**Background**

We supply robot arms to machine builders, who bolt them into their packing and light assembly cells and sell the cell under their own name. They need a four-axis SCARA robot arm: two horizontal swings, a vertical stroke and a turning tool. Its drives and controls stand in a separate cabinet. We expect to sell 500 arms a year.

**Goals**

- Reach 850 mm, payload 10 kg, vertical stroke 210 mm.
- Swing at least ±110° at the shoulder and ±135° at the elbow. Tool turn at least ±270°.
- Top speeds of at least 320°/s at each swing, 750 mm/s in lift and 1,800°/s in tool turn.
- With 10 kg at full reach, both swings stop together from 320°/s within 0.5 s.
- Repeat a position within ±0.05 mm.
- The tool reaches down to 60 mm or less above the mounting face.
- Two 4 mm air lines at 6 bar and 15 signal lines run from the rear of the base to the moving outer end.

**Constraints**

- Supply 220 V; the motors total no more than 2,550 W.
- Mass no more than 50 kg, so that two people can place it.
- The foot stands on a 220 × 240 mm pad. Builders' frames have four M12 threads on 144 × 160 mm, and 8 mm dowels at (−48, −82) and (48, 82) mm from the pattern's centre.
- Height no more than 800 mm with the tool raised.
- Tool face to ISO 9409-1-40-4-M6.
- Protection IP54, indoors.
- The load must not sink when power is off. A person setting up the cell must be able to free it at the arm.
- Every motor can be changed with the robot still bolted down.
- The base has a flat place for the builder's label.

The designer's answer:

## What 10 kg at 850 mm asks for

I split the reach into links of 450 and 400 mm. For sizing I take 11.5 kg on the tool axis (payload, shaft and fittings), 16 kg for the outer arm and 10.5 kg for the inner link. These masses are estimates.

- **Tilting moment at the shoulder:** (11.5 × 0.85 + 16 × 0.65 + 10.5 × 0.22) × 9.81 = 220 N m.
- **Inertia:** about 16.3 kg m² at the shoulder with the arm straight and 2.8 kg m² at the elbow, with 6.3 kg m² coupling the two.
- **Stopping both from 320°/s in 0.5 s (11.2 rad/s²):** (16.3 + 6.3) × 11.2 = 253 N m at the shoulder and (2.8 + 6.3) × 11.2 = 102 N m at the elbow.
- **Repeatability:** ±0.05 mm at 850 mm is 12 seconds of arc, so the swing reducers may have practically no backlash.

## Layout: what competes for the two swing axes

| Choice | Taken | Alternative | Why it loses |
|---|---|---|---|
| Shoulder reduction | Strain wave unit | Toothed belt | On a 142 mm pulley 253 N m is a pull of 3,560 N. At 28 N per mm that belt is 127 mm wide. |
| Elbow motor | On the elbow axis, in the outer arm | In the pedestal, with a belt along the link | It saves 2.45 kg × 0.45² = 0.5 kg m², 3 % of the inertia, and adds a 450 mm belt whose stretch lies in the position loop. |
| Lift and tool turn | One ball screw spline shaft, two turning nuts | A slide that carries the turning motor | The motor and its leads would travel with every stroke. |
| Turn reduction, 8.15:1 | Two belt stages | One stage | 18 × 8.15 = 147 teeth, a 234 mm pulley in an arm 126 mm wide. |
| Harness | Conduit outside, turning at both ends | Through the joints | Motor shafts and wave generators fill both axes. |

The outer arm's underside lies at 334 mm. This puts the tool face at 47 mm at the bottom of the stroke, and the top of the shaft's collar at 715 mm at the top. The nose cover hangs below the link's top face, so the arm cannot fold over the link; the elbow ends at ±151°.

## Torque and speed, axis by axis

- **Shoulder:** a 1,000 W motor and a size 32 unit, whose output ring gives 51:1. The drive is limited to the reducer's 281 N m peak: 7.3 × 51 × 0.75 = 279 N m. At 3,000 rpm the link turns at 353°/s.
- **Shoulder screws:** twelve M5 on 132 mm run through the reducer's ring and the flange into the pedestal. The moment adds 4 × 220 / (12 × 0.132) = 560 N to the worst one.
- **Elbow:** 750 W, size 25, 50:1, 127 N m peak, 360°/s at 3,000 rpm.
- **Lift:** 400 W, belt 25 to 36 teeth, lead 25 mm. Speed is 3,000 × 25/36 × 25 / 60 = 868 mm/s. The load weighs 113 N; the axis gives 400 N continuously.
- **Tool turn:** 400 W through 18:44 and 18:60 teeth gives 2,209°/s. The 15 mm belt's 420 N on a 47.7 mm pitch radius sets the limit at 20 N m.

The lift motor must follow the tool turn, or the shaft would screw up and down.

## Holding the load with the power off

The weight puts 113 × 0.025 / 2π = 0.45 N m on the screw nut. A brake on the lift motor alone is not enough: the shaft would turn in the held nut and screw itself down. A second brake therefore sits on the countershaft. Each holds 3.2 N m, against 0.31 and 0.14 N m needed. A button on the top cover releases both in set-up mode, on the cabinet's 24 V. The load can then drop, so it must be held by hand or propped first. The swings carry no weight and have no brakes.

## Keeping water out and grease in

O-rings close the reducer and motor faces, and gaskets the covers and the rear panel. At the shaft nothing rubs but the nuts' own wipers: each nut's pulley runs between walls of its cover with a little over 1 mm of gap. Splashes in the upper boss leave through drains in the pulley and the nose. A membrane plug lets the arm breathe.

## Materials and processes at 500 a year

| Pieces | Material | Process | What it asks of the shape |
|---|---|---|---|
| Pedestal, inner link, outer arm | A356 | Sand cast, machined | Walls of 16, 12 and 7 to 9 mm, draft, one core or open pockets |
| Shoulder flange, elbow adapter | 6061-T6 | Turned, milled | Motor and reducer seats true to each other |
| Large pulleys | 6061-T6 | Turned, grooves milled | Rim and bore in one chucking |
| Counter housing, conduit bracket | 6061-T6 | Milled from block | Bearing seat bored from one end |
| Covers, shoulder cap | ABS | Injection moulded | Even 3 mm cover walls, 1° draft; slots let the covers grow |
| Tool flange, top collar, countershaft | C45 | Turned | Stepped round shapes; slits, key seats and cross holes follow |
| Motor, brake, swivel and connector plates | S235 | Laser cut; the last one bent | Flat outlines; threads and motor seats follow where needed |
| Rear panel | Stainless 304 | Laser cut | Flush in its recess |
| Stop rings, buffers | NBR | Die cut | Flat strip |
| Wave washers, tension cams | 11SMnPb30 | Turned | Parted from bar, holes follow |
| Elbow stop | S235 | Milled | Cut from flat bar |
| Name plate, bottom plate | 5052-H32, DC01 | Laser cut | Flat outlines |
| Gaskets | Foam, one of NBR | Laser cut | Flat sheet |
| Bearing spacer | 6061-T6 | Turned | Faced to length |
| Battery board, brake board | FR4 | Etched, parts placed | Flat outlines |

Motors, reducers, ball screw spline, brakes, belts, small pulleys, 6202-2RS bearings, conduit and connectors are bought.

## The harness between two turning joints

The lines rise behind the shoulder, cross in the conduit and come down on the elbow axis. There they run as one wrapped bundle, free to twist over about 140 mm, to a clip. Beyond the clip nothing moves, and six connectors snap into a fixed plate. The two air tubes and the 15-core line go on to ports in the top cover's side wall.

## Building it, and changing a motor

1. Lower the shoulder motor, on its flange, into the pedestal. Add the reducer, then the link with the elbow reducer already in it, and the cap, all from above.
2. Fit the shaft and both nuts to the outer arm on the bench, and set the arm on the elbow reducer.
3. Fit the elbow motor, countershaft and belt drives from above. Cams tighten each belt.
4. Plug in the harness with the top cover held up on the shaft, then close the covers, fit the collar and the tool flange to the shaft, and close the rear panel.

Every motor comes out upward. The shoulder motor needs the link off first, but the foot stays bolted.

## Check against the brief

The model below still has the 5 mm shoulder buffers and the bare shaft; no robot is released until both are changed and the elbow's stop is worked out.

| Target | Verdict |
|---|---|
| Reach, payload, stroke | Reach and stroke met: 450 + 400 = 850 mm, 210 mm. The lift carries 10 kg, 400 N against 113 N; the shoulder bearing's rated tilting moment must still be set against the 220 N m |
| Swings, tool turn | Elbow and tool turn met: ±151°, ±360°; a longer elbow buffer may take up to 16° a side. Shoulder ±125° with the 5 mm buffers; ±110° with the longer ones still to be shown |
| Speeds | Met at rated motor speed: 353 and 360°/s against 320, 868 mm/s against 750, 2,209°/s against 1,800 |
| Stop within 0.5 s | To be tested: 22.6 × 5.59 / 281 = 0.45 s on estimated masses |
| ±0.05 mm | To be tested |
| Tool height, overall height | 47 mm, 715 mm with the bare shaft; still to be worked out with bellows |
| Foot, frame pattern, tool face | Met: 194 × 210 mm, holes and face as given, two of the tool threads 7 mm deep |
| Mass, motor power, supply | Power and supply met: 1,000 + 750 + 2 × 400 = 2,550 W, 220 V. Mass 45 kg of 50 as drawn; to be added up again with bellows and new stops |
| Air and signal lines | Met: two 4 mm tubes on 10 bar unions and 15 cores, to the outer arm |
| IP54 | Not met with the bare shaft; to be tested with bellows |
| Load held, release at the arm | Met: two brakes of 3.2 N m against 0.31 and 0.14, one button |
| Motor change, label | Met: all four come out upward with the foot bolted; 64 × 68 mm plate on the pedestal's flat side |

Two faults that must be changed, then a trade-off I accept and a risk that stays open:

- **The end stops catch an overrun, not a full-speed run.** The drives may go to 390°/s, where the arm holds ½ × 16.3 × 6.8² = 380 J. The M8 stop screw, class 12.9, shears at about 36.6 mm² × 730 MPa = 27 kN, so it would need 14 mm of travel; the buffer is 5 mm thick. The cell's guarding must not rely on it. The shoulder needs a longer, crushing buffer, with a screw, link thread, flange horn and flange screws to match, worked out for both swings at 390°/s, ½ × (16.3 + 2 × 6.3 + 2.8) × 6.8² = 733 J, plus the motors' push, and then tried at that speed. Its travel has to fit in the 15° a side that ±125° has to spare over the brief's ±110°, 24 mm on the screw's 93 mm radius; that is still to be shown. The elbow's stop, a 5 mm buffer on a block with two M6 screws, must be worked out too, for ½ × 2.8 × 6.8² = 65 J plus its motor's push.
- **The shaft is bare.** Wet or dusty work needs bellows. IP54 means dust and splashes, so every arm must have them, above and below the nose. They need ends that let the shaft turn, a longer shaft and lift stops moved to suit. The collar now sinks 19 mm into the upper boss and the tool flange 6 mm into the lower one, so beyond the bosses the folded bellows have at most 800 − 715 − 19 = 66 mm above and 47 − 6 = 41 mm below; whether they fit must be checked first.
- **Axis speeds are single-axis values.** With 10 kg the controller slows moves that would pass a joint's peak torque.
- **The harness's twisting life** is unproven until it is cycled, 165° each way at the elbow and 111° at the gland. That comes before release; if cores break, the length over which they twist must grow.

design.py (build123d, millimetres) builds the pieces and their assembly, and ends with product, the parts list, where each made piece names the folder of its shop programs. Its other words: bodies: what moves as one, the first standing still; joins: how the copies of a body hold; joints: a tree, each at 0 in the pose drawn; stops: copies that meet at the end of a range; couples: gears, screws, belts and cables; cables: drawn only; order: each copy with the way it comes from, and how far; show: about six seconds of the product at work; stands: false if it is held, hung or bolted down; mounted: what a wall, door or bench holds; slings: cloth or cord fast to two bodies; yearly: how many are made in a year; spec: the ratings, loads, sizes and flows of such a product; drives: what moves each axis; tools: tool points with their payload; unit: two parts of one bought reducer or screw. Part 1 of 5:

FILE: design.py
"""Four-axis SCARA robot: 850 mm reach, 210 mm lift, 10 kg."""

import functools
import math
from collections import namedtuple

from build123d import *


# ---------------------------------------------------------------- axes
LINK_L, ARM_L = 450, 400
ELBOW_POSE = -18
SHOULDER_RANGE, ELBOW_RANGE, ROLL_RANGE = 125, 151, 360
STROKE, LIFT_UP, LEAD = 210, 75, 25
OVERRUN = 1  # from each end of the stroke to its stop ring
RATIO = 50  # both strain wave reducers

# ---------------------------------------------------------------- shop sizes
PITCH = {2.5: 0.45, 3: 0.5, 4: 0.7, 5: 0.8, 6: 1, 8: 1.25, 10: 1.5}
CORE = {3: 2.5, 4: 3.3, 5: 4.2, 6: 5, 8: 6.8, 10: 8.5}
CLEAR = {2.5: 2.9, 3: 3.4, 4: 4.5, 5: 5.5, 6: 6.6}
CAP_HEAD = {2.5: (4.5, 2), 3: (5.5, 2.5), 4: (7, 3), 5: (8.5, 4), 6: (10, 5), 8: (13, 6), 10: (16, 8)}  # ISO 4762: across, key
BUTTON_HEAD = {3: (5.7, 1.65, 2), 4: (7.6, 2.2, 2.5), 5: (9.5, 2.75, 3)}  # ISO 7380: across, high, key
LOW_HEAD = (10, 4, 4)  # DIN 7984 M6: across, high, key
DRILL_POINT = 140
SLIP, WIDE_SLIP = 0.03, 0.1  # comes off a spigot; off those that centre nothing but themselves
CLOSE, RING_CLOSE = 0.015, 0.025  # h6 in H6, on each pilot between a motor and its reducer and on the shoulder's large ring: they run true within 0.03
LEAD_IN = 0.5
SPOT_D, SPOT_DEEP = 12, 1.5  # spot face under each grease plug's head
DRAFT = 1
FOAM_T, GASKET_T, GASKET_GAP = 1.2, 1, 0.8  # foam and solid rubber gaskets, free; both as squeezed
SEAL_T, SEAL_GAP = 0.6, 0.5  # socket gaskets and sealing washers, free and squeezed
CORD, CORD_GROOVE = 1.5, (2.1, 1.15)  # O-ring cord; its groove, wide and deep

# ---------------------------------------------------------------- bought drives
Servo = namedtuple("Servo", "frame length flange pilot circle screw shaft reach key key_l end_screw play")
SHOULDER_SERVO = Servo(80, 112, 8, 70, 90, 6, 19, 40, 6, 20, 6, CLOSE)  # 80 mm servo flange, 1000 W
ELBOW_SERVO = SHOULDER_SERVO._replace(length=97)  # 750 W
SHAFT_SERVO = Servo(60, 86, 7, 50, 70, 5, 14, 30, 5, 25, 5, SLIP)  # 60 mm servo flange, 400 W
PILOT_H, SHOULDER_H = 3, 4
ENCODER_D, ENCODER_L, SOCKET_X = 50, 24, 28
PLUG_W, PLUG_H, PLUG_T, PLUG_SCREWS, PLUG_SINK = 32, 16, 12, 26, 4.5
PLUG_OUTLETS, OUTLET_Z, PLUG_NECK = 11, 6.5, 4
KEYWAY = {4: (2.5, 1.8), 5: (3, 2.3), 6: (3.5, 2.8)}  # DIN 6885: deep in the shaft, deep in the hub

Gear = namedtuple("Gear", "ring_d ring_h ring_circle spline_d spline_h spline_circle screw cup_d hub_end seals ring_play spline_play")
SHOULDER_GEAR = Gear(142, 30, 132, 110, 12, 100, 5, 81, 18, (85, 120), RING_CLOSE, SLIP)  # hat-type strain wave unit, size 32
ELBOW_GEAR = Gear(110, 24, 102, 85, 10, 77, 4, 62, 12, (68, 92), WIDE_SLIP, CLOSE)  # size 25
RING_ANGLES = [15 + 30 * k for k in range(12)]
SPLINE_ANGLES = [22.5 * k for k in range(16)]
SPLINE_TWIST = 11.25  # at the shoulder: the grease passage runs between two screws
DIAPHRAGM_GAP, DIAPHRAGM_OVER = 1.5, 3  # relief in a ring's seat, so that the hat can flex: deep, and wider than the circular spline
WAVE_HUB_D, WAVE_HUB_L = 34, 22
WASHER_T, WASHER_CIRCLE, WASHER_ANGLES = 4, 27, (60, 180, 300)

SHAFT_D, SHAFT_BORE, DIMPLE = 25, 18, 2.5  # size 25 ball screw spline, ordered with three dimples for set screws
NUT_D, NUT_FLANGE_D, NUT_FLANGE_T, NUT_CIRCLE = 66, 86, 7, 75
Nut = namedtuple("Nut", "length ring_l nose nose_d circle screw")
SCREW_NUT = Nut(58, 28, 15, 47, 38, 6)
SPLINE_NUT = Nut(71, 25, 13, 52, 44, 5)
SIX = [30 + 60 * k for k in range(6)]
GROOVE_R, GROOVE_DEEP, GROOVE_ANGLES = 1.5, 0.7, (45, 135, 225, 315)

BRAKE_D, BRAKE_H, BRAKE_CIRCLE, BRAKE_ANGLES, BRAKE_SQUARE = 72, 20, 64, (60, 180, 300), 20
BRAKE_DROP, BRAKE_HUB_L, BRAKE_LEAD_Z = 3, 7.2, 12
SPACER_D, SPACER_L = 7, 20

BELT_PITCH, BELT_BACK, BELT_LAND = 5, 1.17, 0.57  # 5GT: 28 N of working pull for each mm of width
BELT_TOOTH = [(0.58, 1.94), (1.07, 1.6), (1.44, 0.97), (1.6, 0)]  # half a tooth: along the belt, below the land
TOOTH_R, TOOTH_DEEP, TOOTH_FLARE = 1.5, 2.2, 8
Belt = namedtuple("Belt", "teeth width small large")
LIFT_BELT = Belt(100, 9, 25, 36)
FIRST_BELT = Belt(110, 9, 18, 44)
SECOND_BELT = Belt(76, 15, 18, 60)
LIFT_HUB_L, ROLL_HUB_L, COUNTER_HUB_L, SMALL_HUB_D = 6, 13, 7, 26


def pitch_r(teeth):
    return teeth * BELT_PITCH / (2 * math.pi)


def tip_r(teeth):
    return round(pitch_r(teeth) - BELT_LAND, 2)


def centres(belt):
    """The distance between the pulleys at which the belt is taut."""
    step, span = pitch_r(belt.large) - pitch_r(belt.small), 100
    for _ in range(20):
        lean = math.asin(step / span)
        span = ((belt.teeth - (belt.small + belt.large) / 2) * BELT_PITCH / 2 - step * lean) / math.cos(lean)
    return round(span, 2)


def polar(diameter, angles):
    return [(diameter / 2 * math.cos(math.radians(a)), diameter / 2 * math.sin(math.radians(a))) for a in angles]


def corners(half_x, half_y, x=0, y=0):
    return [(x + i * half_x, y + j * half_y) for i, j in ((1, 1), (-1, 1), (-1, -1), (1, -1))]


def both_sides(spots):
    return [(x, side * y) for side in (-1, 1) for x, y in spots]


# ---------------------------------------------------------------- pedestal
FOOT_L, FOOT_W, FOOT_T, FOOT_CUT, FOOT_BLEND = 194, 210, 23, 32, 4
FOOT_CROWN = 1.9  # the foot's top rises to the parting line
FOOT_HOLE, FOOT_HOLES = 14, corners(72, 80)  # for M12
FOOT_DOWEL, FOOT_DOWELS = 8, [(-48, -82), (48, 82)]
COLUMN_R, COLUMN_FLAT, COLUMN_H, COLUMN_BEVEL = 84, 77, 225, 8
COLUMN_WALL, NECK_Z, NECK_R = 16, 180, 56
BACK_X, BACK_TOP, BACK_COVE, BACK_EDGE = -62, 196, 14, 6
BOX_X, BOX_W, BOX_EAVE, ROOF = -FOOT_L / 2, 106, 99.5, 40
WINDOW_W, WINDOW_Z, WINDOW_CORNER, ROOF_T = 78, 29, 5, 9
LINTEL_T = 7  # over the window: it backs the top of the panel's gasket
ACCESSORY_HOLES = [(-20, 199), (20, 199)]
NAME_W, NAME_H, NAME_T, NAME_Z, NAME_HOLES = 64, 68, 1, 63, corners(27, 29)
FLOOR_D, FLOOR_T, FLOOR_DEEP, FLOOR_HOLES = 172, 4, 5, polar(159, SIX)  # bottom plate
FLOOR_REBATE, PANEL_REBATE, GASKET_PLAY = 152, (86, 67, 9), 0.2  # the gaskets lie inside the screws, which clamp metal on metal
PANEL_W, PANEL_H, PANEL_T, PANEL_Z, PANEL_PLAY, PANEL_HOLES = 98, 78, 3, 58, 0.4, corners(43.5, 33.5)
ROUND_SOCKETS, SOCKET_FLANGE, SOCKET_HOLES, SOCKET_HOLE = [(21, 13), (-21, 13)], 33, corners(13, 13), 25
USER_SPOT, USER_FLANGE, USER_HOLES = (18, -19.5), (39.2, 17), [(-16.65, 0), (16.65, 0)]  # D-sub, shell A, with the wide flange of the sealed kind
USER_SHELL, USER_CORNER, USER_PLAY = (27.5, 10.7), 2.5, 0.5  # its rear shell, MIL-DTL-24308 size 2, and the room round it in each cut-out
JACK_H, JACK_STUD, JACK_THREAD = 4.5, 8, 2.85  # its two jack posts take 4-40 UNC lock screws
PANEL_AIR, AIR_D = [(-9, -20), (-23, -20)], 10
EARTH_SPOT = (-34, -17)
EARTH_BAR, EARTH_BAR_Y, EARTH_BAR_HOLES, EARTH_CLAMPS = (9, 32, 12), 11, [(0, -1), (0, 23)], [(x, y) for y in (1, 6, 11, 16, 21) for x in (-2.2, 2.2)]
TOOTHED_T, BOND_WASHER_T, LUG_T = 0.4, 0.5, 0.8  # toothed washers under the bar and under the lugs, and a lug's eye
EARTH_STEP_D, EARTH_STEP_Z, BASE_EARTH_X, BOND_DEEP = 134, 13, -61.5, 8.5  # a bare step inside the foot takes the pedestal's own earth lug
HOLDER_PEGS = [(23.3, -6), (-23.3, 6)]  # of the AA cell holder
BOARD_POSTS, POST_L = [(33.5, -7), (-33.5, -7)], 70
BOARD_T, BATTERY_BOARD, BATTERY_BOARD_Y, BATTERY_PLUG = 1.6, (74, 35), -7.5, (-16.5, -19)

# ---------------------------------------------------------------- shoulder flange
FLANGE_D, FLANGE_H, FLANGE_SPIGOT, FLANGE_DROP = 152, 13, 114, 6
FLANGE_SEAT = 10  # for the reducer's outer ring, whose screws run through into the pedestal
FLANGE_HOLES, FLANGE_THREAD = polar(SHOULDER_GEAR.ring_circle, RING_ANGLES), 17
DOWEL_D, DOWEL_L, DOWEL_DEEP, DOWEL_SPOT = 5, 16, 10, (0, SHOULDER_GEAR.ring_circle / 2)  # it clocks the flange and its zero mark
FLANGE_SEAL, MOTOR_SEAL, MOTOR_THREAD = 118, 73, 9.6  # O-rings: water stays out of the pedestal, grease stays above the motor
LUG_R, LUG_Z, LUG_ANGLE, LUG_ROOT = 91, 4, 40, 5
LUG_STOP = SHOULDER_RANGE + 2  # there the stop screw's head meets a buffer
HORN_RS, HORN_L, HORN_H, HORN_GAP = (81, 102), 18, 17, 34  # the lug's two raised ends, and half the angle between them
BUFFER_L, BUFFER_H, BUFFER_T, BUFFER_CORNER = 16, 13, 5, 2  # on both ends of both stops
NOTCH, NOTCH_DEEP = 6, 3.5  # zero marks

# ---------------------------------------------------------------- inner link
LINK_Z, LINK_H, LINK_W, BARREL_R, BARREL_BLEND, LINK_EDGE = 243, 68, 153, 90.5, 40, 2.5
BACK_RIB_W, BACK_RIB_X, BACK_RIB_SLOPE, BACK_RIB_BLEND = 26, -91.5, 30, 4  # the upright rib that carries the shoulder's grease plug
LINK_NARROW = 134  # its width toward the shoulder, where it swings past the conduit
LINK_WALL, LINK_RIB = 12, 10
LINK_RIB_ENDS = [(110, -68), (188, 68), (266, -68), (344, 68)]
LINK_TOOLING = [(120, 0), (334, 0)]  # holes that screw it to the milling fixture
SHOULDER_STOP_X, ELBOW_STOP_R, STOP_BOSS_D, STOP_BOSS_H = 93, 85, 17, 4
BOSS_D, BOSS_H = 138, 10
SHOULDER_SEAT = COLUMN_H + FLANGE_SEAT + SHOULDER_GEAR.spline_h + SHOULDER_GEAR.ring_h - LINK_Z
RING_ROOM_D, RING_ROOM_H = 146, 28  # it clears the fixed ring and its screw heads
SPLINE_HOLES, SPLINE_SINK = polar(SHOULDER_GEAR.spline_circle, [a + SPLINE_TWIST for a in SPLINE_ANGLES]), (10, 20)  # under the cap
ELBOW_SEAT = 58
DOME_R, DOME_TOP, DOME_ROOF = 40, 52, 60  # grease room over the shoulder reducer
SUMP_R, SUMP_Z, SUMP_WALL, ELBOW_DECK = 40, 23, 8, 40  # grease room under the elbow reducer
SHOULDER_PORT_Z, ELBOW_PORT_Z, PORT_RIB, PORT_THREAD = 45, 29, 16, 10
CAP_D, CAP_FLAT_D, CAP_H, CAP_WALL, CAP_SINK = 166, 134, 5, 2.5, 2
CAP_GATE_FLAT = 0.6  # on its rim: the gate's vestige stays clear of the seat
CAP_SEAT_D, CAP_REBATE_D, CAP_HOLES = CAP_D + 0.6, 154, polar(124, SIX)  # a gasket lies under its rim

# ---------------------------------------------------------------- outer arm
ARM_Z, ARM_H, ARM_BACK, ARM_CORNER = 334, 114, -70, 38
ARM_W, ARM_WALL, ARM_FLOOR = 126, 9, 8
ARM_CROWN = 1.1  # the underside falls to the parting line
HUB_D, HUB_H = 119, 8
PAD_X, PAD_H, PAD_CORNER = 269, 4, 25
WAIST_R, WAIST_X, WAIST_Z, NOSE_LUG = 49, 393, (19, 94), (68, 30)
PANEL_X, PANEL_ZS, PANEL_DEEP, PANEL_CORNER = (-30, 384), (18.5, 98), 2, 13
TUBE_R, ROOM_END = 47, 384
DECK_X, DECK_Z, STEP_X, STEP_Z = 58, 21, 92, 13
SPLINE_SEAT = LINK_Z + ELBOW_SEAT + ELBOW_GEAR.ring_h + ELBOW_GEAR.spline_h - ARM_Z
RELIEF_D, RELIEF_Z, WELL_D, WELL_Z = 112, -3, 86, 13  # room for the reducer's screw heads
ADAPTER_D, ADAPTER_Z, ADAPTER_T, ADAPTER_SPIGOT, ADAPTER_DROP, ADAPTER_BORE = 106, 19, 10, 66, 14, 40
ADAPTER_FLATS = 96  # it goes down between the cast walls
ADAPTER_SEAL, ADAPTER_SEAL_Z, SEAL_LEAD_ANGLE = 63, -10.5, 30  # O-rings on its spigot and under the motor keep the reducer's grease from the belts
ADAPTER_SCREWS, SWIVEL_POSTS = polar(97, (20, 200)), polar(97, (160, 340))  # two screws and the studs of two posts hold it
ADAPTER_HOLES = ADAPTER_SCREWS + SWIVEL_POSTS
SCREW_NUT_Z, SPLINE_NUT_Z, NUT_WELL_D = 97, 9, 88
WELL_DRAIN, NOSE_PORT_Z = 4, 60.5  # the upper well drains out through the nose lug
STOP_RS, STOP_ANGLE, STOP_H, STOP_HOLES = (71, 89), 18.5, 17, polar(158, (-11, 11))
STOP_PAD, STOP_PAD_W, STOP_SINK = 1, 70, (11, 6.5)
ARM_EARTH_X, ARM_EARTH_Z, ARM_EARTH_D, ARM_EARTH_DEEP = 70, 11.5, 36, 7  # bare spot face for the earth lug

# ---------------------------------------------------------------- belt drives
LIFT_X = ARM_L - centres(LIFT_BELT)
COUNTER_X = ARM_L - centres(SECOND_BELT)
ROLL_X = COUNTER_X - centres(FIRST_BELT)
LIFT_SHELF_Z, ROLL_SHELF_Z, SHELF_Y, SHELF_T, SHELF_ENDS = 109, 34, 33, (10, 17), (-40, 55)
PLATE_L, PLATE_W, PLATE_T, PLATE_SLOTS, SLOT_W, TRAVEL = 76, 100, 6, corners(26, 39), 6, 3
HOUSING_Z, HOUSING_L, HOUSING_W, HOUSING_T, HOUSING_CORNER, HOUSING_SLOTS = 5, 46, 100, 5, 11, corners(13, 41)
HOUSING_D, HOUSING_H, HOUSING_LIP, HOUSING_LIP_D, FLOOR_HOLE_D = 44, 53.5, 2, 30, 39
CAM_D, CAM_T, CAM_FLATS, CAM_H, CAM_WELL_D = 20, 6, 11, 11, 27
PLATE_CAMS, HOUSING_CAMS = both_sides([((PLATE_L + CAM_D) / 2, 39)]), both_sides([((HOUSING_L + CAM_D) / 2, 36)])
BEARING_BORE, BEARING_D, BEARING_W, BEARING_GAP = 15, 35, 11, 25  # 6202-2RS
BEARING_TIGHT, SEAT_PLAY = 0.01, 0.02  # k5 on the shaft; the outer rings slide in, H7
CLIP_T, CLIP_GROOVE_D, CLIP_GROOVE_W = 1.5, 37, 1.6  # DIN 472, 35 x 1.5
CLIP_Z = HOUSING_LIP + 2 * BEARING_W + BEARING_GAP
COUNTER_D, COUNTER_COLLAR_D, COUNTER_KEY, COUNTER_KEY_LS, COUNTER_THREAD = 12, 19, 4, (14, 22), 11
COUNTER_ENDS, COUNTER_SHOULDERS = (-27.5, 79), (-1.5, 55)  # from the housing's foot
BRAKE_POSTS, BRAKE_POST_L, BRAKE_PLATE_T, BRAKE_PLATE_BORE, BRAKE_EAR = [(0, -43), (0, 43)], 65, 5, 32, 10
BELL_Z, BELL_FACE, BELL_D, BELL_ROOM_D, BELL_WEB, BELL_HUB_D = 6, 11, 60, 52, 4, 26
PULLEY_FACE, PULLEY_BORE = 15, 25.8
LIFT_PULLEY_H, LIFT_PULLEY_D, LIFT_PULLEY_PILOT, LIFT_PULLEY_SINK = 34, 57, 2, (10.5, 4.2)
LIFT_DISH_D, LIFT_DISH_Z, DISH_DRAIN = 51, 20.5, 2.5  # splashes run out of its counterbores into the screw nut's well
ROLL_PULLEY_H, ROLL_PULLEY_HUB, ROLL_PULLEY_PILOT, ROLL_PULLEY_SINK = 29.5, 56, 5.5, (10, 18.5)  # counterbores to DIN 974-1
ROLL_RIM_DS, ROLL_RIM_Z = (66, 71), 24.3
BUMPER_D, BUMPER_BORE, BUMPER_T = 34, 25.2, 4
THRUST_BORE, THRUST_D, THRUST_T = 26, 44, 1.5  # on the upper stop ring, which spins: the collar cannot screw itself fast

# ---------------------------------------------------------------- covers
COVER_WALL, TIER_W, TIER_FLARE, TIER_CORNER = 3, 100, (255, 372), 13
COVER_BLEND = COVER_WALL / 2  # in the corners between walls
TOP_H, TOP_LEDGE, TOP_BOSS_H, TOP_OPENING, TOP_SKIRT = 53 - GASKET_GAP, 27, 75, 44, 30
BOTTOM_H, BOTTOM_LEDGE, BOTTOM_BOSS_H, BOTTOM_OPENING = 29.5, 9, 49, 53
BOTTOM_TIER_X, RAMP = 277, [(273, 13), (301, 24.2), (342, BOTTOM_H)]
COVER_BOSS_D, BOSS_BLEND, CHANNEL_W, SCREW_INSET = 64, 3, 9, 4.5
LABYRINTH_D, TOP_LABYRINTH_Z, BOTTOM_LABYRINTH_Z = 63, 18.5, 17.2  # the tube under each boss
ROLL_MARK = (1.5, 1)  # wide and deep; the tool flange's split stands under it at zero
SLEEVE_BORE, SLEEVE_D, SLEEVE_L, SLEEVE_FLANGE = 3.2, 4.5, 4, (7, 0.5)  # each screw bears through one on the casting; the cover takes only its gasket's push
SLEEVE_HOLE, COVER_SLOT, TOP_DATUM_X, BOTTOM_DATUM_X = 4.8, 1.2, 164, 396  # one pair of round holes places a cover; in the others it grows lengthwise, 0.6 in 30 K
CHANNEL_FLOOR = SLEEVE_L - GASKET_GAP
RIM_Y = ARM_W / 2 - SCREW_INSET
TOP_SCREWS = [  # x, y and the way in which each channel opens
    *[(x, side * RIM_Y, side * 90) for side in (-1, 1) for x in (52, TOP_DATUM_X, 276, 379)],
    *[(ARM_BACK + ARM_CORNER + x, side * (ARM_W / 2 - ARM_CORNER + y), side * 120) for side in (-1, 1) for x, y in polar(2 * (ARM_CORNER - SCREW_INSET), [120])],
    (ARM_L + RIM_Y, 0, 0),
]
BOTTOM_SCREWS = [
    *[(BOTTOM_DATUM_X, side * RIM_Y, side * 90) for side in (-1, 1)],
    *[(PAD_X + PAD_CORNER + x, side * (ARM_W / 2 - PAD_CORNER + y), side * 125) for side in (-1, 1) for x, y in polar(2 * (PAD_CORNER - SCREW_INSET), [125])],
]
VENT_SPOT, VENT_H, BUTTON_SPOT, BUTTON_D = (33, -32), 8, (55, -33), 12
PORT_Z, AIR_XS, USER_X = 36.5, (133, 150), 193  # the tool's ports lie in the far side wall, under the conduit's sweep
COVER_RIBS = (187, 285, 335)
SWIVEL_PLATE_D, SWIVEL_PLATE_T, SWIVEL_EAR, SWIVEL_SLEEVE_D = 56, 5, 16, 7
SWIVEL_POST_L, SWIVEL_STUD = ARM_H + GASKET_GAP + TOP_H - COVER_WALL - SWIVEL_PLATE_T - ADAPTER_Z - ADAPTER_T, 20
BRAKE_BOARD, BRAKE_BOARD_SPOT, BRAKE_BOARD_HOLES, BRAKE_BOARD_DROP, BRAKE_PLUG_XS = (64, 40), (100, -25), corners(27, 15), 9, (-21, -7, 7, 21)

# ---------------------------------------------------------------- shaft fittings
TOOL_Z, TOOL_D, TOOL_H, TOOL_NECK_D, TOOL_NECK_H = 182, 50, 29, 32, 8
TOOL_SLIT_Z, TOOL_SLIT, TOOL_SLIT_END, TOOL_SPLIT = 7, 2, 10, 1.5
TOOL_CLAMP_X, TOOL_CLAMP_ZS, TOOL_CLAMP_SINK = -17.5, (14.5, 23), (7.5, 8)
TOOL_SCREW_Z, TOOL_SCREW_ANGLE = 19, 22.5  # a set screw in a dimple of the shaft backs up the clamp
TOOL_HOLES, TOOL_THREAD, TOOL_RECESS, TOOL_PIN, TOOL_PIN_SPOT = polar(40, GROOVE_ANGLES), 9, (25, 4), (6, 7), (20, 0)  # ISO 9409-1-40-4-M6
TOOL_SEAT = 6
COLLAR_D, COLLAR_H, COLLAR_NECK_D, COLLAR_NECK_H = 41, 27, 33, 15
COLLAR_LIP, COLLAR_SCREW_Z, COLLAR_SCREW_ANGLES = 2, 20, (90, 180)
HELIX_Z, HELIX_R, HELIX_DEEP = 81, 1.7, 1.2  # the ball groove runs out at the upper end, where its maker runs the screw nut on

# ---------------------------------------------------------------- conduit
CONDUIT_D, CONDUIT_BORE, CONDUIT_RIB, CONDUIT_X, CONDUIT_Z, CONDUIT_BEND = 34.5, 28, 9, -116, 535, 160
BRACKET_W, BRACKET_TOP, BRACKET_KNEE, BRACKET_FLANGE_W, BRACKET_FLANGE_T = 48, 173, 160, 66, 5
BRACKET_HOLES = corners(13, 28.5)
BRACKET_THROAT = 9  # the inner corner's radius
DUCT_D, DUCT_DEEP = 28, 62
BRACKET_EARTH, BOND_BAY_Y, BOND_BAY_W = (3, 19), 15, 20  # an earth lug on the bracket's bare foot reaches down through the roof
GLAND_THREAD, GLAND_PITCH, GLAND_THREAD_DEEP, GLAND_HOLE_DEEP = 32, 1.5, 13.5, 18  # M32 x 1.5 conduit entry
GLAND_LOCK_Z = -5  # a set screw in the bracket's back keeps the gland's base from turning with its swivel
GLAND_H, GLAND_L, FITTING_BORE, FITTING_GRIP = 57, 10, 26, 20
ELBOW_D, ELBOW_BEND, ELBOW_NUT, SWIVEL_THREAD = 34, 19, (28, 60), 40  # M40 x 1.5
SWIVEL_FLATS, SWIVEL_PLAY, SWIVEL_MOUTH = 38, 0.4, 5
LANES = polar(16.6, [45 * k for k in range(8)]) + [(0, 2.5), (0, -2.5), (-4.1, 0)]  # where the cables and tubes lie in it: outward, along y
LANE_DS, INSERT_L, INSERT_TIGHT = (4, 4, 4.2, 4.2, 3, 4, 3.5, 4.2, 4.2, 3.5, 2.6), 8, 1.3

# ---------------------------------------------------------------- service loops
LOOP_XS, LOOP_PITCH, LOOP_FLOOR, LOOP_BACK = (34, 47), 5.5, 16, -52  # in the pedestal the lines lie side by side, and run round the battery board
CONNECTOR_W, CONNECTOR_L, CONNECTOR_BORE, CONNECTOR_Z = 10, 30, 4.6, 49  # one on each line; it passes the conduit's fittings
BRAKE_CONNECTOR_W, BRAKE_CONNECTOR_L = 7, 22

# ---------------------------------------------------------------- harness in the outer arm
# From the swivel it runs as one wrapped bundle, free to twist, to a clip under the swivel plate's tongue; beyond that nothing moves
TONGUE_Z = ARM_H + GASKET_GAP + TOP_H - COVER_WALL - SWIVEL_PLATE_T
P_CLIP_D, P_CLIP_W, P_CLIP_T, P_CLIP_LINER, P_CLIP_BEND, P_CLIP_SCREW, P_CLIP_END, P_CLIP_ARC = 18, 12, 0.8, 1.5, 1.5, 17.5, 23.5, 297  # DIN 3016
P_CLIP_X, P_CLIP_AXIS, P_CLIP_LEGS = 113, P_CLIP_D / 2 + P_CLIP_LINER + P_CLIP_T, 2 * P_CLIP_T + 0.2
BUNDLE_D, WRAP_D, BUNDLE_PACK, BUNDLE_BEND, BUNDLE_TURN, BUNDLE_DIP = 17, 18.3, 0.77, 20, 7, 8.5  # the lanes close up to that share; it is turned away from the front post
BUNDLE_Z = TONGUE_Z - P_CLIP_AXIS
BUNDLE_STOPS = [(0, 0, TONGUE_Z + 7), (0, 0, BUNDLE_Z - BUNDLE_DIP), (P_CLIP_X - 16, 0, BUNDLE_Z), (P_CLIP_X + 9, 0, BUNDLE_Z)]
RACK_X, RACK_Z, RACK_W, RACK_T, RACK_BACK, RACK_ENDS = 168, 113, 30, 2, -41, (41, -8)  # connector plate: where its deck lies, and where deck and flange end
RACK_YS, RACK_CUT, RACK_BARB = [12 * k - 28 for k in range(6)], (14, 9.2), 0.5  # power of lift, elbow and roll; encoder of roll, elbow and lift
RACK_SCREWS = [(0, y) for y in RACK_YS[:2]]  # a driver reaches them through two of the cut-outs
TONGUE, TONGUE_CORNER = [(0, 0), SWIVEL_POSTS[1], (64, -3), (RACK_X - RACK_W / 2, -3), (RACK_X - RACK_W / 2, -36), (RACK_X + RACK_W / 2, -36), (RACK_X + RACK_W / 2, -3), (122, 40), (100, 40), (0, 20)], 4
# One tie round the roll motor holds the leads whose slack could otherwise reach a belt or a pulley
TIE_Z, TIE_W, TIE_T, TIE_HEAD, TIE_FLAT = 92, 4.8, 1.3, (5.6, 8, 7.9), 22.6
TIED = [(-18, -1, 3), (-14, -1, 3), (-9, -1, LANE_DS[6]), (-9, 1, LANE_DS[2]), (-18, 1, LANE_DS[10])]  # x, side and diameter: roll brake, lift brake, lift power, lift encoder, earth

ROOF_COS, ROOF_SIN = math.cos(math.radians(ROOF)), math.sin(math.radians(ROOF))
BRACKET_LEG = (BRACKET_KNEE - BOX_EAVE) * ROOF_COS + (BOX_X - CONDUIT_X) * ROOF_SIN - GASKET_GAP
BRACKET_FOOT = (CONDUIT_X + BRACKET_LEG * ROOF_SIN, 0, BRACKET_KNEE - BRACKET_LEG * ROOF_COS)
COVER_TOP = ARM_Z + ARM_H + GASKET_GAP + TOP_H
COLLAR_Z = ARM_Z + SCREW_NUT_Z + NUT_FLANGE_T + SCREW_NUT.nose - LIFT_PULLEY_PILOT + LIFT_DISH_Z + BUMPER_T + THRUST_T + OVERRUN + STROKE - LIFT_UP
SHAFT_L = COLLAR_Z + COLLAR_H - COLLAR_LIP - TOOL_Z - TOOL_SEAT

UP = (Align.CENTER, Align.CENTER, Align.MIN)
DOWN = (Align.CENTER, Align.CENTER, Align.MAX)
FLIP, TO_REAR = Rot(180, 0, 0), Rot(0, 0, 180)
ON_ROOF = Pos(BRACKET_FOOT) * Rot(0, -ROOF, 0) * Pos(0, 0, -GASKET_GAP)
BRACKET_MOUTH = Pos(CONDUIT_X - BRACKET_FOOT[0], 0, BRACKET_TOP - BRACKET_FOOT[2])
ON_BACK = Location(Plane((BOX_X + PANEL_T, 0, PANEL_Z), x_dir=(0, -1, 0), z_dir=(-1, 0, 0)))
ON_SIDE = Location(Plane((0, -COLUMN_FLAT, 0), x_dir=(1, 0, 0), z_dir=(0, -1, 0)))
BUNDLE = Rot(0, 0, BUNDLE_TURN)
ON_TIER = Pos(0, TIER_W / 2) * Rot(DRAFT, 0, 0) * Pos(0, 0, PORT_Z) * Rot(-90, 0, 0)


# ================================================================ features that many pieces share
def at(spots, z=0, turn=Location()):
    return [Pos(x, y, z) * turn for x, y, *_ in spots]


def on(face, places):
    return [face * place for place in places]


def radial(r, z, angles):
    """Places whose z points away from the axis."""
    return [Rot(0, 0, a) * Pos(r, 0, z) * Rot(0, 90, 0) for a in angles]


def outline(plane, points):
    with BuildSketch(plane) as sketch:
        with BuildLine():
            Polyline(*points, close=True)
        make_face()
    return sketch.sketch


def profile(*points):
    """The half section (r, z) of a round piece."""
    return outline(Plane.XZ, points)


def drilled_depth(m, depth):
    return depth + 3 * PITCH[m]


@functools.cache
def blind_thread(m, depth):
    floor, r = -drilled_depth(m, depth), CORE[m] / 2
    with BuildPart() as hole:
        revolve(profile((0, 1), (m / 2, 1), (m / 2, -depth), (r, -depth), (r, floor), (0, floor - r / math.tan(math.radians(DRILL_POINT / 2)))), Axis.Z)
    return hole.part


def tap(places, m, depth):
    """Blind tapped holes that run down the z of each place."""
    add([blind_thread(m, depth).moved(place) for place in places], mode=Mode.SUBTRACT)


def bore(places, d, depth):
    """Flat-ended holes that run down the z of each place."""
    add([Solid.make_cylinder(d / 2, depth, Plane.XY.offset(-depth)).moved(place) for place in places], mode=Mode.SUBTRACT)


def grease_port(place, length):
    """The place lies on the spot face."""
    bore([place * FLIP], SPOT_D, 2 * SPOT_DEEP)
    bore([place], 5, PORT_THREAD)
    bore([place], CORE[5], length)


def dowel_hole(place, d, depth):
    """Drilled, and reamed nearly to its floor."""
    r = d / 2
    revolve(profile((0, 0), (r, 0), (r, -depth - 1), (0, -depth - 1 - r / math.tan(math.radians(DRILL_POINT / 2)))).moved(place), Axis(place), mode=Mode.SUBTRACT)


def seat(place, d, depth, draft=0, lead_angle=45):
    """A bore with a lead-in."""
    r, lead = d / 2, round(LEAD_IN / math.tan(math.radians(lead_angle)), 2)
    floor = r - (depth - lead) * math.tan(math.radians(draft))
    revolve(profile((0, 0), (r + LEAD_IN, 0), (r, -lead), (floor, -depth), (0, -depth)).moved(place), Axis(place), mode=Mode.SUBTRACT)


def keyway(shaft, key):
    """The keyway of a hub, toward +x."""
    Box(shaft / 2 + KEYWAY[key][1], key, 200, align=(Align.MIN, Align.CENTER, Align.CENTER), mode=Mode.SUBTRACT)


def key_place(shaft, key, z):
    return radial(shaft / 2 - KEYWAY[key][0], z, [0])[0]


def key_seat(shaft, key, length, z):
    with BuildSketch(Plane(key_place(shaft, key, z))) as slot:
        SlotOverall(length, key)
    extrude(slot.sketch, key, mode=Mode.SUBTRACT)


def sector(inner, outer, half_angle, middle=0):
    with BuildSketch() as sketch:
        Circle(outer)
        Circle(inner, mode=Mode.SUBTRACT)
        Polygon((0, 0), *polar(4 * outer, (middle - half_angle, middle, middle + half_angle)), align=None, mode=Mode.INTERSECT)
    return sketch.sketch


def seal_groove(bore_d, z):
    """For an O-ring in the face at z."""
    middle, (wide, deep) = (bore_d + CORD) / 2, CORD_GROOVE
    revolve(profile((middle - wide / 2, z - deep), (middle + wide / 2, z - deep), (middle + wide / 2, z + deep), (middle - wide / 2, z + deep)), Axis.Z, mode=Mode.SUBTRACT)


def diaphragm_relief(place, gear):
    bore([place], gear.spline_d + DIAPHRAGM_OVER, DIAPHRAGM_GAP)


def zero_mark(place):
    """A notch in a rim; the place lies on its edge, with x outward."""
    with BuildSketch(Plane(place)) as slot:
        SlotOverall(2 * NOTCH_DEEP, NOTCH)
    extrude(slot.sketch, -NOTCH, mode=Mode.SUBTRACT)


def top_edges(part):
    return part.faces().sort_by(Axis.Z)[-1].outer_wire().edges()


# ================================================================ pedestal
def roof_z(x):
    return BOX_EAVE + (x - BOX_X) * ROOF_SIN / ROOF_COS


def foot_z(y):
    return FOOT_T + FOOT_CROWN * (1 - 2 * abs(y) / FOOT_W)


def foot_plan():
    with BuildSketch() as plan:
        Rectangle(FOOT_L, FOOT_W)
        chamfer(plan.vertices(), FOOT_CUT)
    return plan.sketch


def column_plan(inset=0):
    with BuildSketch() as plan:
        Circle(COLUMN_R - inset)
        Rectangle(2 * (COLUMN_FLAT - inset), 2 * (COLUMN_FLAT - inset), mode=Mode.INTERSECT)
    return plan.sketch


def back_recess(down=0):
    """What is left out of the column over the box's roof, to make room for the bracket."""
    with BuildPart() as recess:
        with BuildSketch(Plane.XZ) as side:
            Polygon((BOX_X - 5, roof_z(BOX_X - 5) - down), (BACK_X, roof_z(BACK_X) - down), (BACK_X, BACK_TOP), (BOX_X - 5, BACK_TOP), align=None)
            fillet(side.vertices().sort_by_distance((BACK_X, BACK_TOP))[0], BACK_COVE)
        extrude(amount=COLUMN_R, both=True)
    return recess.part


def back_edges():
    """What the blend round that recess takes off."""
    with BuildPart() as column:
        Cylinder(COLUMN_R, COLUMN_H, align=UP)
        add(back_recess(COLUMN_H), mode=Mode.SUBTRACT)
        fillet(column.edges().filter_by(lambda e: e.center().X < BACK_X + 1 and 1 < e.center().Z < BACK_TOP + 1 and (e.geom_type != GeomType.LINE or abs(e.center().Y) > 1)), BACK_EDGE)
    with BuildPart() as edges:
        extrude(profile((BOX_X, BOX_EAVE), (BACK_X + BACK_COVE, roof_z(BACK_X + BACK_COVE)), (BACK_X + BACK_COVE, COLUMN_H), (BOX_X, COLUMN_H)), COLUMN_R, both=True)
        Cylinder(COLUMN_R, COLUMN_H, align=UP, mode=Mode.INTERSECT)
        add([column.part, back_recess()], mode=Mode.SUBTRACT)
    return edges.part


def pedestal_skin():
    with BuildPart() as skin:
        with BuildSketch() as plan:
            add(column_plan())
            with Locations((BOX_X - 10, 0)):
                Rectangle(60, BOX_W, align=(Align.MIN, Align.CENTER))
            fillet(plan.vertices().filter_by(lambda v: abs(abs(v.Y) - BOX_W / 2) < 0.01 and v.X > BOX_X), 6)
        extrude(amount=BACK_TOP - 20)
        extrude(column_plan(), COLUMN_H)
        extrude(outline(Plane.YZ, [(-FOOT_W / 2 - 20, 0), (FOOT_W / 2 + 20, 0), *[(y, foot_z(y)) for y in (FOOT_W / 2 + 20, 0, -FOOT_W / 2 - 20)]]), FOOT_L, both=True)
        fillet(skin.edges().filter_by(lambda e: FOOT_T < e.bounding_box().min.Z and e.bounding_box().max.Z < FOOT_T + 2 and e.center().length < 115), FOOT_BLEND)
        extrude(foot_plan(), COLUMN_H, mode=Mode.INTERSECT)
        revolve(profile((COLUMN_R - COLUMN_BEVEL, COLUMN_H), (COLUMN_R + 2, COLUMN_H - COLUMN_BEVEL - 2), (COLUMN_R + 2, COLUMN_H)), Axis.Z, mode=Mode.SUBTRACT)
        add([back_recess(), back_edges()], mode=Mode.SUBTRACT)
    return skin.part


def pedestal_room(below=0, behind=0):
    """The cored hollow: the motor's shaft, its neck and the connector box."""
    wide, eave = COLUMN_R - COLUMN_WALL, ROOF_T / ROOF_COS
    with BuildPart() as room:
        with BuildSketch(Plane.XY.offset(-below)) as plan:
            add(column_plan(COLUMN_WALL))
            with Locations((-NECK_R, 0)):
                Rectangle(40, 2 * wide, align=(Align.MAX, Align.CENTER), mode=Mode.SUBTRACT)
            fillet(plan.vertices(), 10)
        extrude(amount=NECK_Z + below)
        revolve(profile((wide + 2, NECK_Z - wide + NECK_R - 3), (NECK_R - 1, NECK_Z), (wide + 2, NECK_Z)), Axis.Z, mode=Mode.SUBTRACT)
        Cylinder(NECK_R - 1, COLUMN_H, align=UP)
        lintel = BOX_X + PANEL_T + LINTEL_T
        box = extrude(profile((lintel, WINDOW_Z), (-30, WINDOW_Z), (-30, roof_z(-30) - eave), (lintel, roof_z(lintel) - eave)), WINDOW_W / 2, both=True, mode=Mode.PRIVATE)
        add(box.fillet(WINDOW_CORNER, box.edges()))
        with BuildSketch(Plane(ON_BACK).offset(PANEL_T + behind + 1)):
            RectangleRounded(WINDOW_W, 2 * (PANEL_Z - WINDOW_Z), WINDOW_CORNER)
        extrude(amount=BOX_X - behind)
    return room.part


def panel_plan(play=0):
    with BuildSketch() as plan:
        RectangleRounded(PANEL_W + 2 * play, PANEL_H + 2 * play, 4 + play)
    return plan.sketch


def panel_rebate(inset=0):
    wide, high, corner = PANEL_REBATE
    with BuildSketch() as plan:
        RectangleRounded(wide - 2 * inset, high - 2 * inset, corner - inset)
    return plan.sketch


def roof_opening():
    """The duct, with a bay for the bracket's earth lug."""
    with BuildSketch() as plan:
        Circle(DUCT_D / 2)
        SlotCenterPoint((0, BOND_BAY_Y / 2), (0, BOND_BAY_Y), BOND_BAY_W)
    return plan.sketch


BASE_BOND = Pos(BASE_EARTH_X, 0, EARTH_STEP_Z) * Rot(0, 0, -90) * FLIP
FOOT_BOND = Rot(0, -ROOF, 0) * Pos(*BRACKET_EARTH) * TO_REAR * FLIP


def make_pedestal():
    with BuildPart() as pedestal:
        add(pedestal_skin())
        add(pedestal_room(), mode=Mode.SUBTRACT)
        seat(Pos(0, 0, COLUMN_H), FLANGE_SPIGOT, FLANGE_DROP + 2)
        tap(at(FLANGE_HOLES, COLUMN_H), SHOULDER_GEAR.screw, FLANGE_THREAD)
        dowel_hole(Pos(*DOWEL_SPOT, COLUMN_H), DOWEL_D, DOWEL_DEEP)
        bore([FLIP], FLOOR_D + 1, FLOOR_DEEP)
        bore([FLIP], FLOOR_REBATE, FLOOR_DEEP + GASKET_GAP)
        tap(at(FLOOR_HOLES, FLOOR_DEEP, FLIP), 4, 10)
        bore([FLIP], EARTH_STEP_D, EARTH_STEP_Z)
        tap([BASE_BOND], 4, BOND_DEEP)
        bore(at(FOOT_HOLES, 0, FLIP), FOOT_HOLE, 30)
        bore(at(FOOT_DOWELS, 0, FLIP), FOOT_DOWEL, 30)
        extrude(panel_plan(PANEL_PLAY).moved(ON_BACK), PANEL_T, mode=Mode.SUBTRACT)
        extrude(panel_rebate().moved(ON_BACK), -GASKET_GAP, mode=Mode.SUBTRACT)
        tap(on(ON_BACK, at(PANEL_HOLES)), 4, 9)
        extrude(roof_opening().moved(ON_ROOF), -ROOF_T - 2, mode=Mode.SUBTRACT)
        bore(on(ON_ROOF, at(BRACKET_HOLES)), 4, ROOF_T + 2)
        tap(on(ON_SIDE * Pos(0, NAME_Z), at(NAME_HOLES)), 3, 7)
        tap(on(ON_SIDE, at(ACCESSORY_HOLES)), 6, 10)
    return pedestal.part


def make_name_plate():
    with BuildPart() as plate:
        with BuildSketch():
            RectangleRounded(NAME_W, NAME_H, 4)
        extrude(amount=NAME_T)
        bore(at(NAME_HOLES, NAME_T), CLEAR[3], NAME_T)
    return plate.part


def countersink_d(m):
    """For ISO 10642 heads."""
    return round(2.24 * m + 0.2, 1)


def countersink(places, m):
    r = countersink_d(m) / 2
    for place in places:
        revolve(profile((0, 0), (r, 0), (0, -r)).moved(place), Axis(place), mode=Mode.SUBTRACT)


def make_bottom_plate():
    with BuildPart() as plate:
        Cylinder(FLOOR_D / 2, FLOOR_T, align=UP)
        bore(at(FLOOR_HOLES, FLOOR_T), CLEAR[4], FLOOR_T)
        countersink(at(FLOOR_HOLES, FLOOR_T), 4)
    return plate.part


def make_bottom_gasket():
    with BuildPart() as gasket:
        Cylinder(FLOOR_REBATE / 2 - GASKET_PLAY, FOAM_T, align=UP)
        Hole(COLUMN_R - COLUMN_WALL + 1)
    return gasket.part


def socket_screw_spots():
    return [(x + dx, y + dy) for x, y in ROUND_SOCKETS for dx, dy in SOCKET_HOLES]


def user_screw_spots():
    return [(USER_SPOT[0] + x, USER_SPOT[1] + y) for x, y in USER_HOLES]


def user_shell(play=0):
    with BuildSketch() as shell:
        Trapezoid(USER_SHELL[0] + (math.tan(math.radians(50)) - 1) * 2 * USER_CORNER, USER_SHELL[1], 80, rotation=180)
        fillet(shell.vertices(), USER_CORNER)
        if play:
            offset(amount=play)
    return shell.sketch


def rear_panel_blank():
    with BuildPart() as panel:
        with BuildSketch():
            add(panel_plan())
            with Locations(USER_SPOT):
                add(user_shell(USER_PLAY), mode=Mode.SUBTRACT)
        extrude(amount=PANEL_T)
        bore(at(ROUND_SOCKETS, PANEL_T), SOCKET_HOLE, PANEL_T)
        bore(at(PANEL_AIR, PANEL_T), AIR_D + 0.2, PANEL_T)
        bore(at(BOARD_POSTS + EARTH_BAR_HOLES, PANEL_T), CLEAR[3], PANEL_T)
    return panel.part


def make_rear_panel():
    with BuildPart() as panel:
        add(rear_panel_blank())
        bore(at(PANEL_HOLES, PANEL_T), CLEAR[4], PANEL_T)
        countersink(at(PANEL_HOLES, PANEL_T), 4)
        bore(at(socket_screw_spots() + user_screw_spots(), PANEL_T), 3, PANEL_T)
        bore(at([EARTH_SPOT], PANEL_T), 4, PANEL_T)
    return panel.part


def make_panel_gasket():
    with BuildPart() as gasket:
        extrude(panel_rebate(GASKET_PLAY), FOAM_T)
        extrude(panel_rebate((PANEL_REBATE[0] - WINDOW_W) / 2), FOAM_T, mode=Mode.SUBTRACT)
    return gasket.part


def make_battery_board():
    with BuildPart() as board:
        with BuildSketch():
            with Locations((0, BATTERY_BOARD_Y)):
                RectangleRounded(*BATTERY_BOARD, 4)
        extrude(amount=BOARD_T)
        bore(at(BOARD_POSTS, BOARD_T), 3.2, BOARD_T)
        bore(at(HOLDER_PEGS, BOARD_T), 2.6, BOARD_T)
    return board.part


GLAND_LOCK = BRACKET_MOUTH * radial(BRACKET_W / 2, GLAND_LOCK_Z, [180])[0]


def bracket_side():
    """The bracket from the side, about the middle of its foot."""
    knee = Vector(-BRACKET_LEG * ROOF_SIN, BRACKET_LEG * ROOF_COS)
    top, half, heel = knee + (0, BRACKET_TOP - BRACKET_KNEE), Vector(BRACKET_W / 2, 0), Vector(ROOF_COS, ROOF_SIN) * (BRACKET_W / 2 * ROOF_COS)
    with BuildSketch(Plane.XZ) as side:
        Polygon(-heel, heel, knee + half, top + half, top - half, knee - half, align=None)
        fillet(side.vertices().sort_by_distance(knee + half)[0], BRACKET_THROAT)
    return side.sketch

def make_conduit_bracket():
    foot = Rot(0, -ROOF, 0)
    with BuildPart() as bracket:
        extrude(bracket_side(), BRACKET_W / 2, both=True)
        with Locations(foot):
            Box(BRACKET_W * ROOF_COS, BRACKET_FLANGE_W, BRACKET_FLANGE_T, align=UP)
        bore([foot * FLIP], DUCT_D, DUCT_DEEP)
        bore(on(foot, at(BRACKET_HOLES, BRACKET_FLANGE_T)), CLEAR[4], BRACKET_FLANGE_T)
        bore([BRACKET_MOUTH], GLAND_THREAD - GLAND_PITCH, GLAND_HOLE_DEEP)
        bore([BRACKET_MOUTH], GLAND_THREAD, GLAND_THREAD_DEEP)
        bore([GLAND_LOCK], 4, BRACKET_W / 2)
        tap([FOOT_BOND], 4, BOND_DEEP)
    return bracket.part


def make_bracket_gasket():
    with BuildPart() as gasket:
        Box(BRACKET_W * ROOF_COS - 0.4, BRACKET_FLANGE_W, GASKET_T, align=UP)
        extrude(roof_opening(), GASKET_T, mode=Mode.SUBTRACT)
        bore(at(BRACKET_HOLES, GASKET_T), CLEAR[4], GASKET_T)
    return gasket.part


# ================================================================ shoulder and inner link
HORN_FACE = CAP_HEAD[8][0] / 2 + BUFFER_T
FLANGE_MARK = Pos(0, -FLANGE_D / 2, FLANGE_H) * Rot(0, 0, -90)


def lug_plan():
    with BuildSketch() as plan:
        for side in (-1, 1):
            with Locations(Rot(0, 0, side * LUG_STOP) * Pos(HORN_RS[1] / 2, side * (HORN_FACE + HORN_L / 2))):
                Rectangle(HORN_RS[1], HORN_L)
        Circle(HORN_RS[1], mode=Mode.INTERSECT)
        add(sector(FLANGE_D / 2 - 5, LUG_R, LUG_ANGLE, 180))
        with Locations(TO_REAR):
            Circle(FLANGE_D / 2)
        fillet(plan.vertices().filter_by(lambda v: v.X < 0 and abs(v.Y) > 1 and math.hypot(v.X, v.Y) < LUG_R + 1), LUG_ROOT)
    return plan.sketch


def horn_plan():
    with BuildSketch(Plane.XY.offset(FLANGE_H)) as plan:
        add(lug_plan())
        Circle(HORN_RS[0], mode=Mode.SUBTRACT)
        add(sector(FLANGE_D / 2, HORN_RS[1] + 1, HORN_GAP, 180), mode=Mode.SUBTRACT)
    return plan.sketch


def make_shoulder_flange():
    servo, gear, spigot = SHOULDER_SERVO, SHOULDER_GEAR, (FLANGE_SPIGOT - WIDE_SLIP) / 2
    with BuildPart() as flange:
        revolve(profile((0, -FLANGE_DROP), (spigot - 1, -FLANGE_DROP), (spigot, 1 - FLANGE_DROP), (spigot, 0), (FLANGE_D / 2, 0), (FLANGE_D / 2, LUG_Z), (0, LUG_Z)).moved(TO_REAR), Axis.Z)
        extrude(lug_plan().moved(Pos(0, 0, LUG_Z)), FLANGE_H - LUG_Z, dir=(0, 0, 1))
        extrude(horn_plan(), HORN_H - FLANGE_H, dir=(0, 0, 1))
        seat(Pos(0, 0, FLANGE_H), gear.ring_d, FLANGE_H - FLANGE_SEAT)
        diaphragm_relief(Pos(0, 0, FLANGE_SEAT), gear)
        seat(Pos(0, 0, -FLANGE_DROP) * FLIP, servo.pilot, FLANGE_DROP + FLANGE_H)
        bore(at(FLANGE_HOLES, FLANGE_SEAT), CLEAR[gear.screw], FLANGE_SEAT)
        bore(at([DOWEL_SPOT], FLANGE_SEAT), DOWEL_D + WIDE_SLIP, FLANGE_SEAT)
        tap(at(polar(servo.circle, GROOVE_ANGLES), -FLANGE_DROP, FLIP), servo.screw, MOTOR_THREAD)
        seal_groove(FLANGE_SEAL, 0)
        seal_groove(MOTOR_SEAL, -FLANGE_DROP)
        zero_mark(FLANGE_MARK)
    return flange.part


def make_stop_buffer():
    with BuildPart() as buffer:
        with BuildSketch():
            RectangleRounded(BUFFER_L, BUFFER_H, BUFFER_CORNER)
        extrude(amount=BUFFER_T)
    return buffer.part


def make_wave_washer():
    with BuildPart() as washer:
        Cylinder(WAVE_HUB_D / 2, WASHER_T, align=UP)
        chamfer(top_edges(washer), LEAD_IN)
        Hole(CLEAR[6] / 2)
        bore(at(polar(WASHER_CIRCLE, WASHER_ANGLES), WASHER_T), CLEAR[3], WASHER_T)
    return washer.part


def link_flanks(inset=0):
    """The link without its barrel: two straight sides on a narrow and a wide round end."""
    narrow, wide = LINK_NARROW / 2 - inset, LINK_W / 2 - inset
    lean = 90 + math.degrees(math.asin((wide - narrow) / LINK_L))
    (a, b), (c, d) = polar(2 * narrow, (lean, -lean)), [(LINK_L + x, y) for x, y in polar(2 * wide, (-lean, lean))]
    with BuildSketch() as plan:
        with BuildLine():
            ThreePointArc(a, (-narrow, 0), b)
            Line(b, c)
            ThreePointArc(c, (LINK_L + wide, 0), d)
            Line(d, a)
        make_face()
    return plan.sketch


def link_plan():
    with BuildSketch() as plan:
        add(link_flanks())
        Circle(BARREL_R)
        fillet(plan.vertices().filter_by(lambda v: 0 < v.X < BARREL_R), BARREL_BLEND)
        with Locations((BACK_RIB_X + BACK_RIB_BLEND, 0)):
            Trapezoid(BACK_RIB_W + 4 * BACK_RIB_BLEND / math.tan(math.radians(BACK_RIB_SLOPE)), 2 * BACK_RIB_BLEND, BACK_RIB_SLOPE, rotation=90)
        fillet(plan.vertices().filter_by(lambda v: v.X < 0 and 1 < abs(v.Y) < BACK_RIB_W), BACK_RIB_BLEND)
    return plan.sketch


def link_skin():
    foot, stop = BOSS_D / 2, STOP_BOSS_D / 2
    with BuildPart() as skin:
        extrude(link_plan(), LINK_H, taper=DRAFT)
        fillet(top_edges(skin), LINK_EDGE)
        top = LINK_H + BOSS_H
        revolve(profile((0, LINK_H - 1), (foot + 3, LINK_H - 1), (foot + 3, LINK_H), (foot + 0.2, LINK_H + 2.5), (foot, top), (0, top)).moved(Pos(LINK_L, 0)), Axis((LINK_L, 0, 0), (0, 0, 1)))
        with Locations((LINK_L - ELBOW_STOP_R, 0, LINK_H)):
            Cone(stop + 0.2, stop, STOP_BOSS_H, align=UP)
    return skin.part


def link_hollows(below=0):
    """The pockets between the ribs, open below."""
    cross = LINK_L - ELBOW_STOP_R
    with BuildSketch(Plane.XY.offset(-below)) as bays:
        with Locations((BARREL_R / 2, 0)):
            Rectangle(cross - LINK_RIB / 2 - BARREL_R / 2, LINK_W, align=(Align.MIN, Align.CENTER))
        add(link_flanks(LINK_WALL), mode=Mode.INTERSECT)
        Circle(SHOULDER_STOP_X + LINK_WALL, mode=Mode.SUBTRACT)
        for a, b in zip(LINK_RIB_ENDS, LINK_RIB_ENDS[1:]):
            with Locations(((a[0] + b[0]) / 2, 0)):
                Rectangle(2 * LINK_W, LINK_RIB, rotation=math.degrees(math.atan2(b[1] - a[1], b[0] - a[0])), mode=Mode.SUBTRACT)
        fillet(bays.vertices(), 6)
    with BuildSketch(Plane.XY.offset(-below)) as end:
        with Locations((cross + LINK_WALL, 0)):
            Rectangle(2 * LINK_W, LINK_W, align=(Align.MIN, Align.CENTER))
        add(link_flanks(LINK_WALL), mode=Mode.INTERSECT)
        fillet(end.vertices().group_by(Axis.X)[0], 10)
    with BuildPart() as hollows:
        for bay in bays.sketch.faces():
            extrude(bay, LINK_H - LINK_WALL + below, dir=(0, 0, 1), taper=1.5)
        extrude(end.sketch, ELBOW_DECK + below, taper=1.5)
        fillet(hollows.edges().filter_by(lambda e: e.bounding_box().min.Z > 1), 3)
        with BuildSketch(Plane.XY.offset(SUMP_Z - SUMP_WALL)) as cup:
            with Locations((LINK_L, 0)):
                Circle(SUMP_R + SUMP_WALL - 1)
                Rectangle(LINK_W / 2, PORT_RIB, align=(Align.MIN, Align.CENTER))
            fillet(cup.vertices().filter_by(lambda v: LINK_L < v.X < LINK_L + SUMP_R + SUMP_WALL), 6)
        extrude(amount=ELBOW_DECK, taper=-1.5, mode=Mode.SUBTRACT)
    return hollows.part


def dome(r, z, height):
    """A cast pocket that narrows as it goes from z by height."""
    with BuildPart() as pocket:
        with BuildSketch(Plane.XY.offset(z)):
            Circle(r)
        extrude(amount=height, taper=2)
        fillet(pocket.edges().filter_by(GeomType.CIRCLE).sort_by(Axis.Z)[-1 if height > 0 else 0], 3)
    return pocket.part


SHOULDER_PORT = radial(-BACK_RIB_X - SHOULDER_PORT_Z * math.tan(math.radians(DRAFT)) - SPOT_DEEP, SHOULDER_PORT_Z, [180])[0]
ELBOW_PORT = Pos(LINK_L, 0) * radial(LINK_W / 2 - ELBOW_PORT_Z * math.tan(math.radians(DRAFT)) - SPOT_DEEP, ELBOW_PORT_Z, [0])[0]
GREASE_PORTS = [(SHOULDER_PORT, -BACK_RIB_X - DOME_R + 2), (ELBOW_PORT, LINK_W / 2 - SUMP_R + 2)]  # with their lengths
SHOULDER_MARK = Pos(0, -BARREL_R) * Rot(0, 0, -90) * FLIP
ELBOW_MARK, ARM_MARK = Pos(LINK_L - BOSS_D / 2, 0, LINK_H + BOSS_H) * Rot(0, 0, 180), Pos(ARM_BACK, 0) * Rot(0, 0, 180) * FLIP


def make_inner_link():
    cap_seat, boss_top = LINK_H - CAP_SINK, LINK_H + BOSS_H
    with BuildPart() as link:
        add(link_skin())
        add(link_hollows(), mode=Mode.SUBTRACT)
        bore([FLIP], RING_ROOM_D, RING_ROOM_H)
        seat(Pos(0, 0, RING_ROOM_H) * FLIP, SHOULDER_GEAR.spline_d, SHOULDER_SEAT - RING_ROOM_H)
        add(dome(DOME_R, SHOULDER_SEAT, DOME_TOP - SHOULDER_SEAT), mode=Mode.SUBTRACT)
        bore([Pos(0, 0, LINK_H)], CAP_SEAT_D, CAP_SINK)
        revolve(profile((CAP_REBATE_D / 2, cap_seat), (CAP_SEAT_D / 2, cap_seat), (CAP_SEAT_D / 2, cap_seat - GASKET_GAP), (CAP_REBATE_D / 2, cap_seat - GASKET_GAP)), Axis.Z, mode=Mode.SUBTRACT)
        add(dome(DOME_R, cap_seat, DOME_ROOF - cap_seat), mode=Mode.SUBTRACT)
        bore(at(SPLINE_HOLES, cap_seat), CLEAR[SHOULDER_GEAR.screw], cap_seat - SHOULDER_SEAT)
        bore(at(SPLINE_HOLES, cap_seat), *SPLINE_SINK)
        tap(at(CAP_HOLES, cap_seat), 4, 9)
        bore(at(LINK_TOOLING, LINK_H), CLEAR[5], LINK_WALL + 1)
        tap([Pos(SHOULDER_STOP_X, 0) * FLIP], 8, 18)
        seat(Pos(LINK_L, 0, boss_top), ELBOW_GEAR.ring_d, boss_top - ELBOW_SEAT)
        add(dome(SUMP_R, ELBOW_SEAT, SUMP_Z - ELBOW_SEAT).moved(Pos(LINK_L, 0)), mode=Mode.SUBTRACT)
        diaphragm_relief(Pos(LINK_L, 0, ELBOW_SEAT), ELBOW_GEAR)
        tap(on(Pos(LINK_L, 0), at(polar(ELBOW_GEAR.ring_circle, RING_ANGLES), ELBOW_SEAT)), ELBOW_GEAR.screw, 13)
        tap([Pos(LINK_L - ELBOW_STOP_R, 0, LINK_H + STOP_BOSS_H)], 10, 19)
        for port, length in GREASE_PORTS:
            grease_port(port, length)
        zero_mark(SHOULDER_MARK)
        zero_mark(ELBOW_MARK)
    return link.part


def cap_skin():
    with BuildPart() as skin:
        revolve(profile((0, 0), (CAP_D / 2, 0), (CAP_D / 2 - 0.1, CAP_SINK + 0.3), (CAP_FLAT_D / 2, CAP_H), (0, CAP_H)), Axis.Z)
        split(bisect_by=Plane.XZ.offset(CAP_D / 2 - CAP_GATE_FLAT).rotated((-2 * DRAFT, 0, 0)), keep=Keep.BOTTOM)
    return skin.part
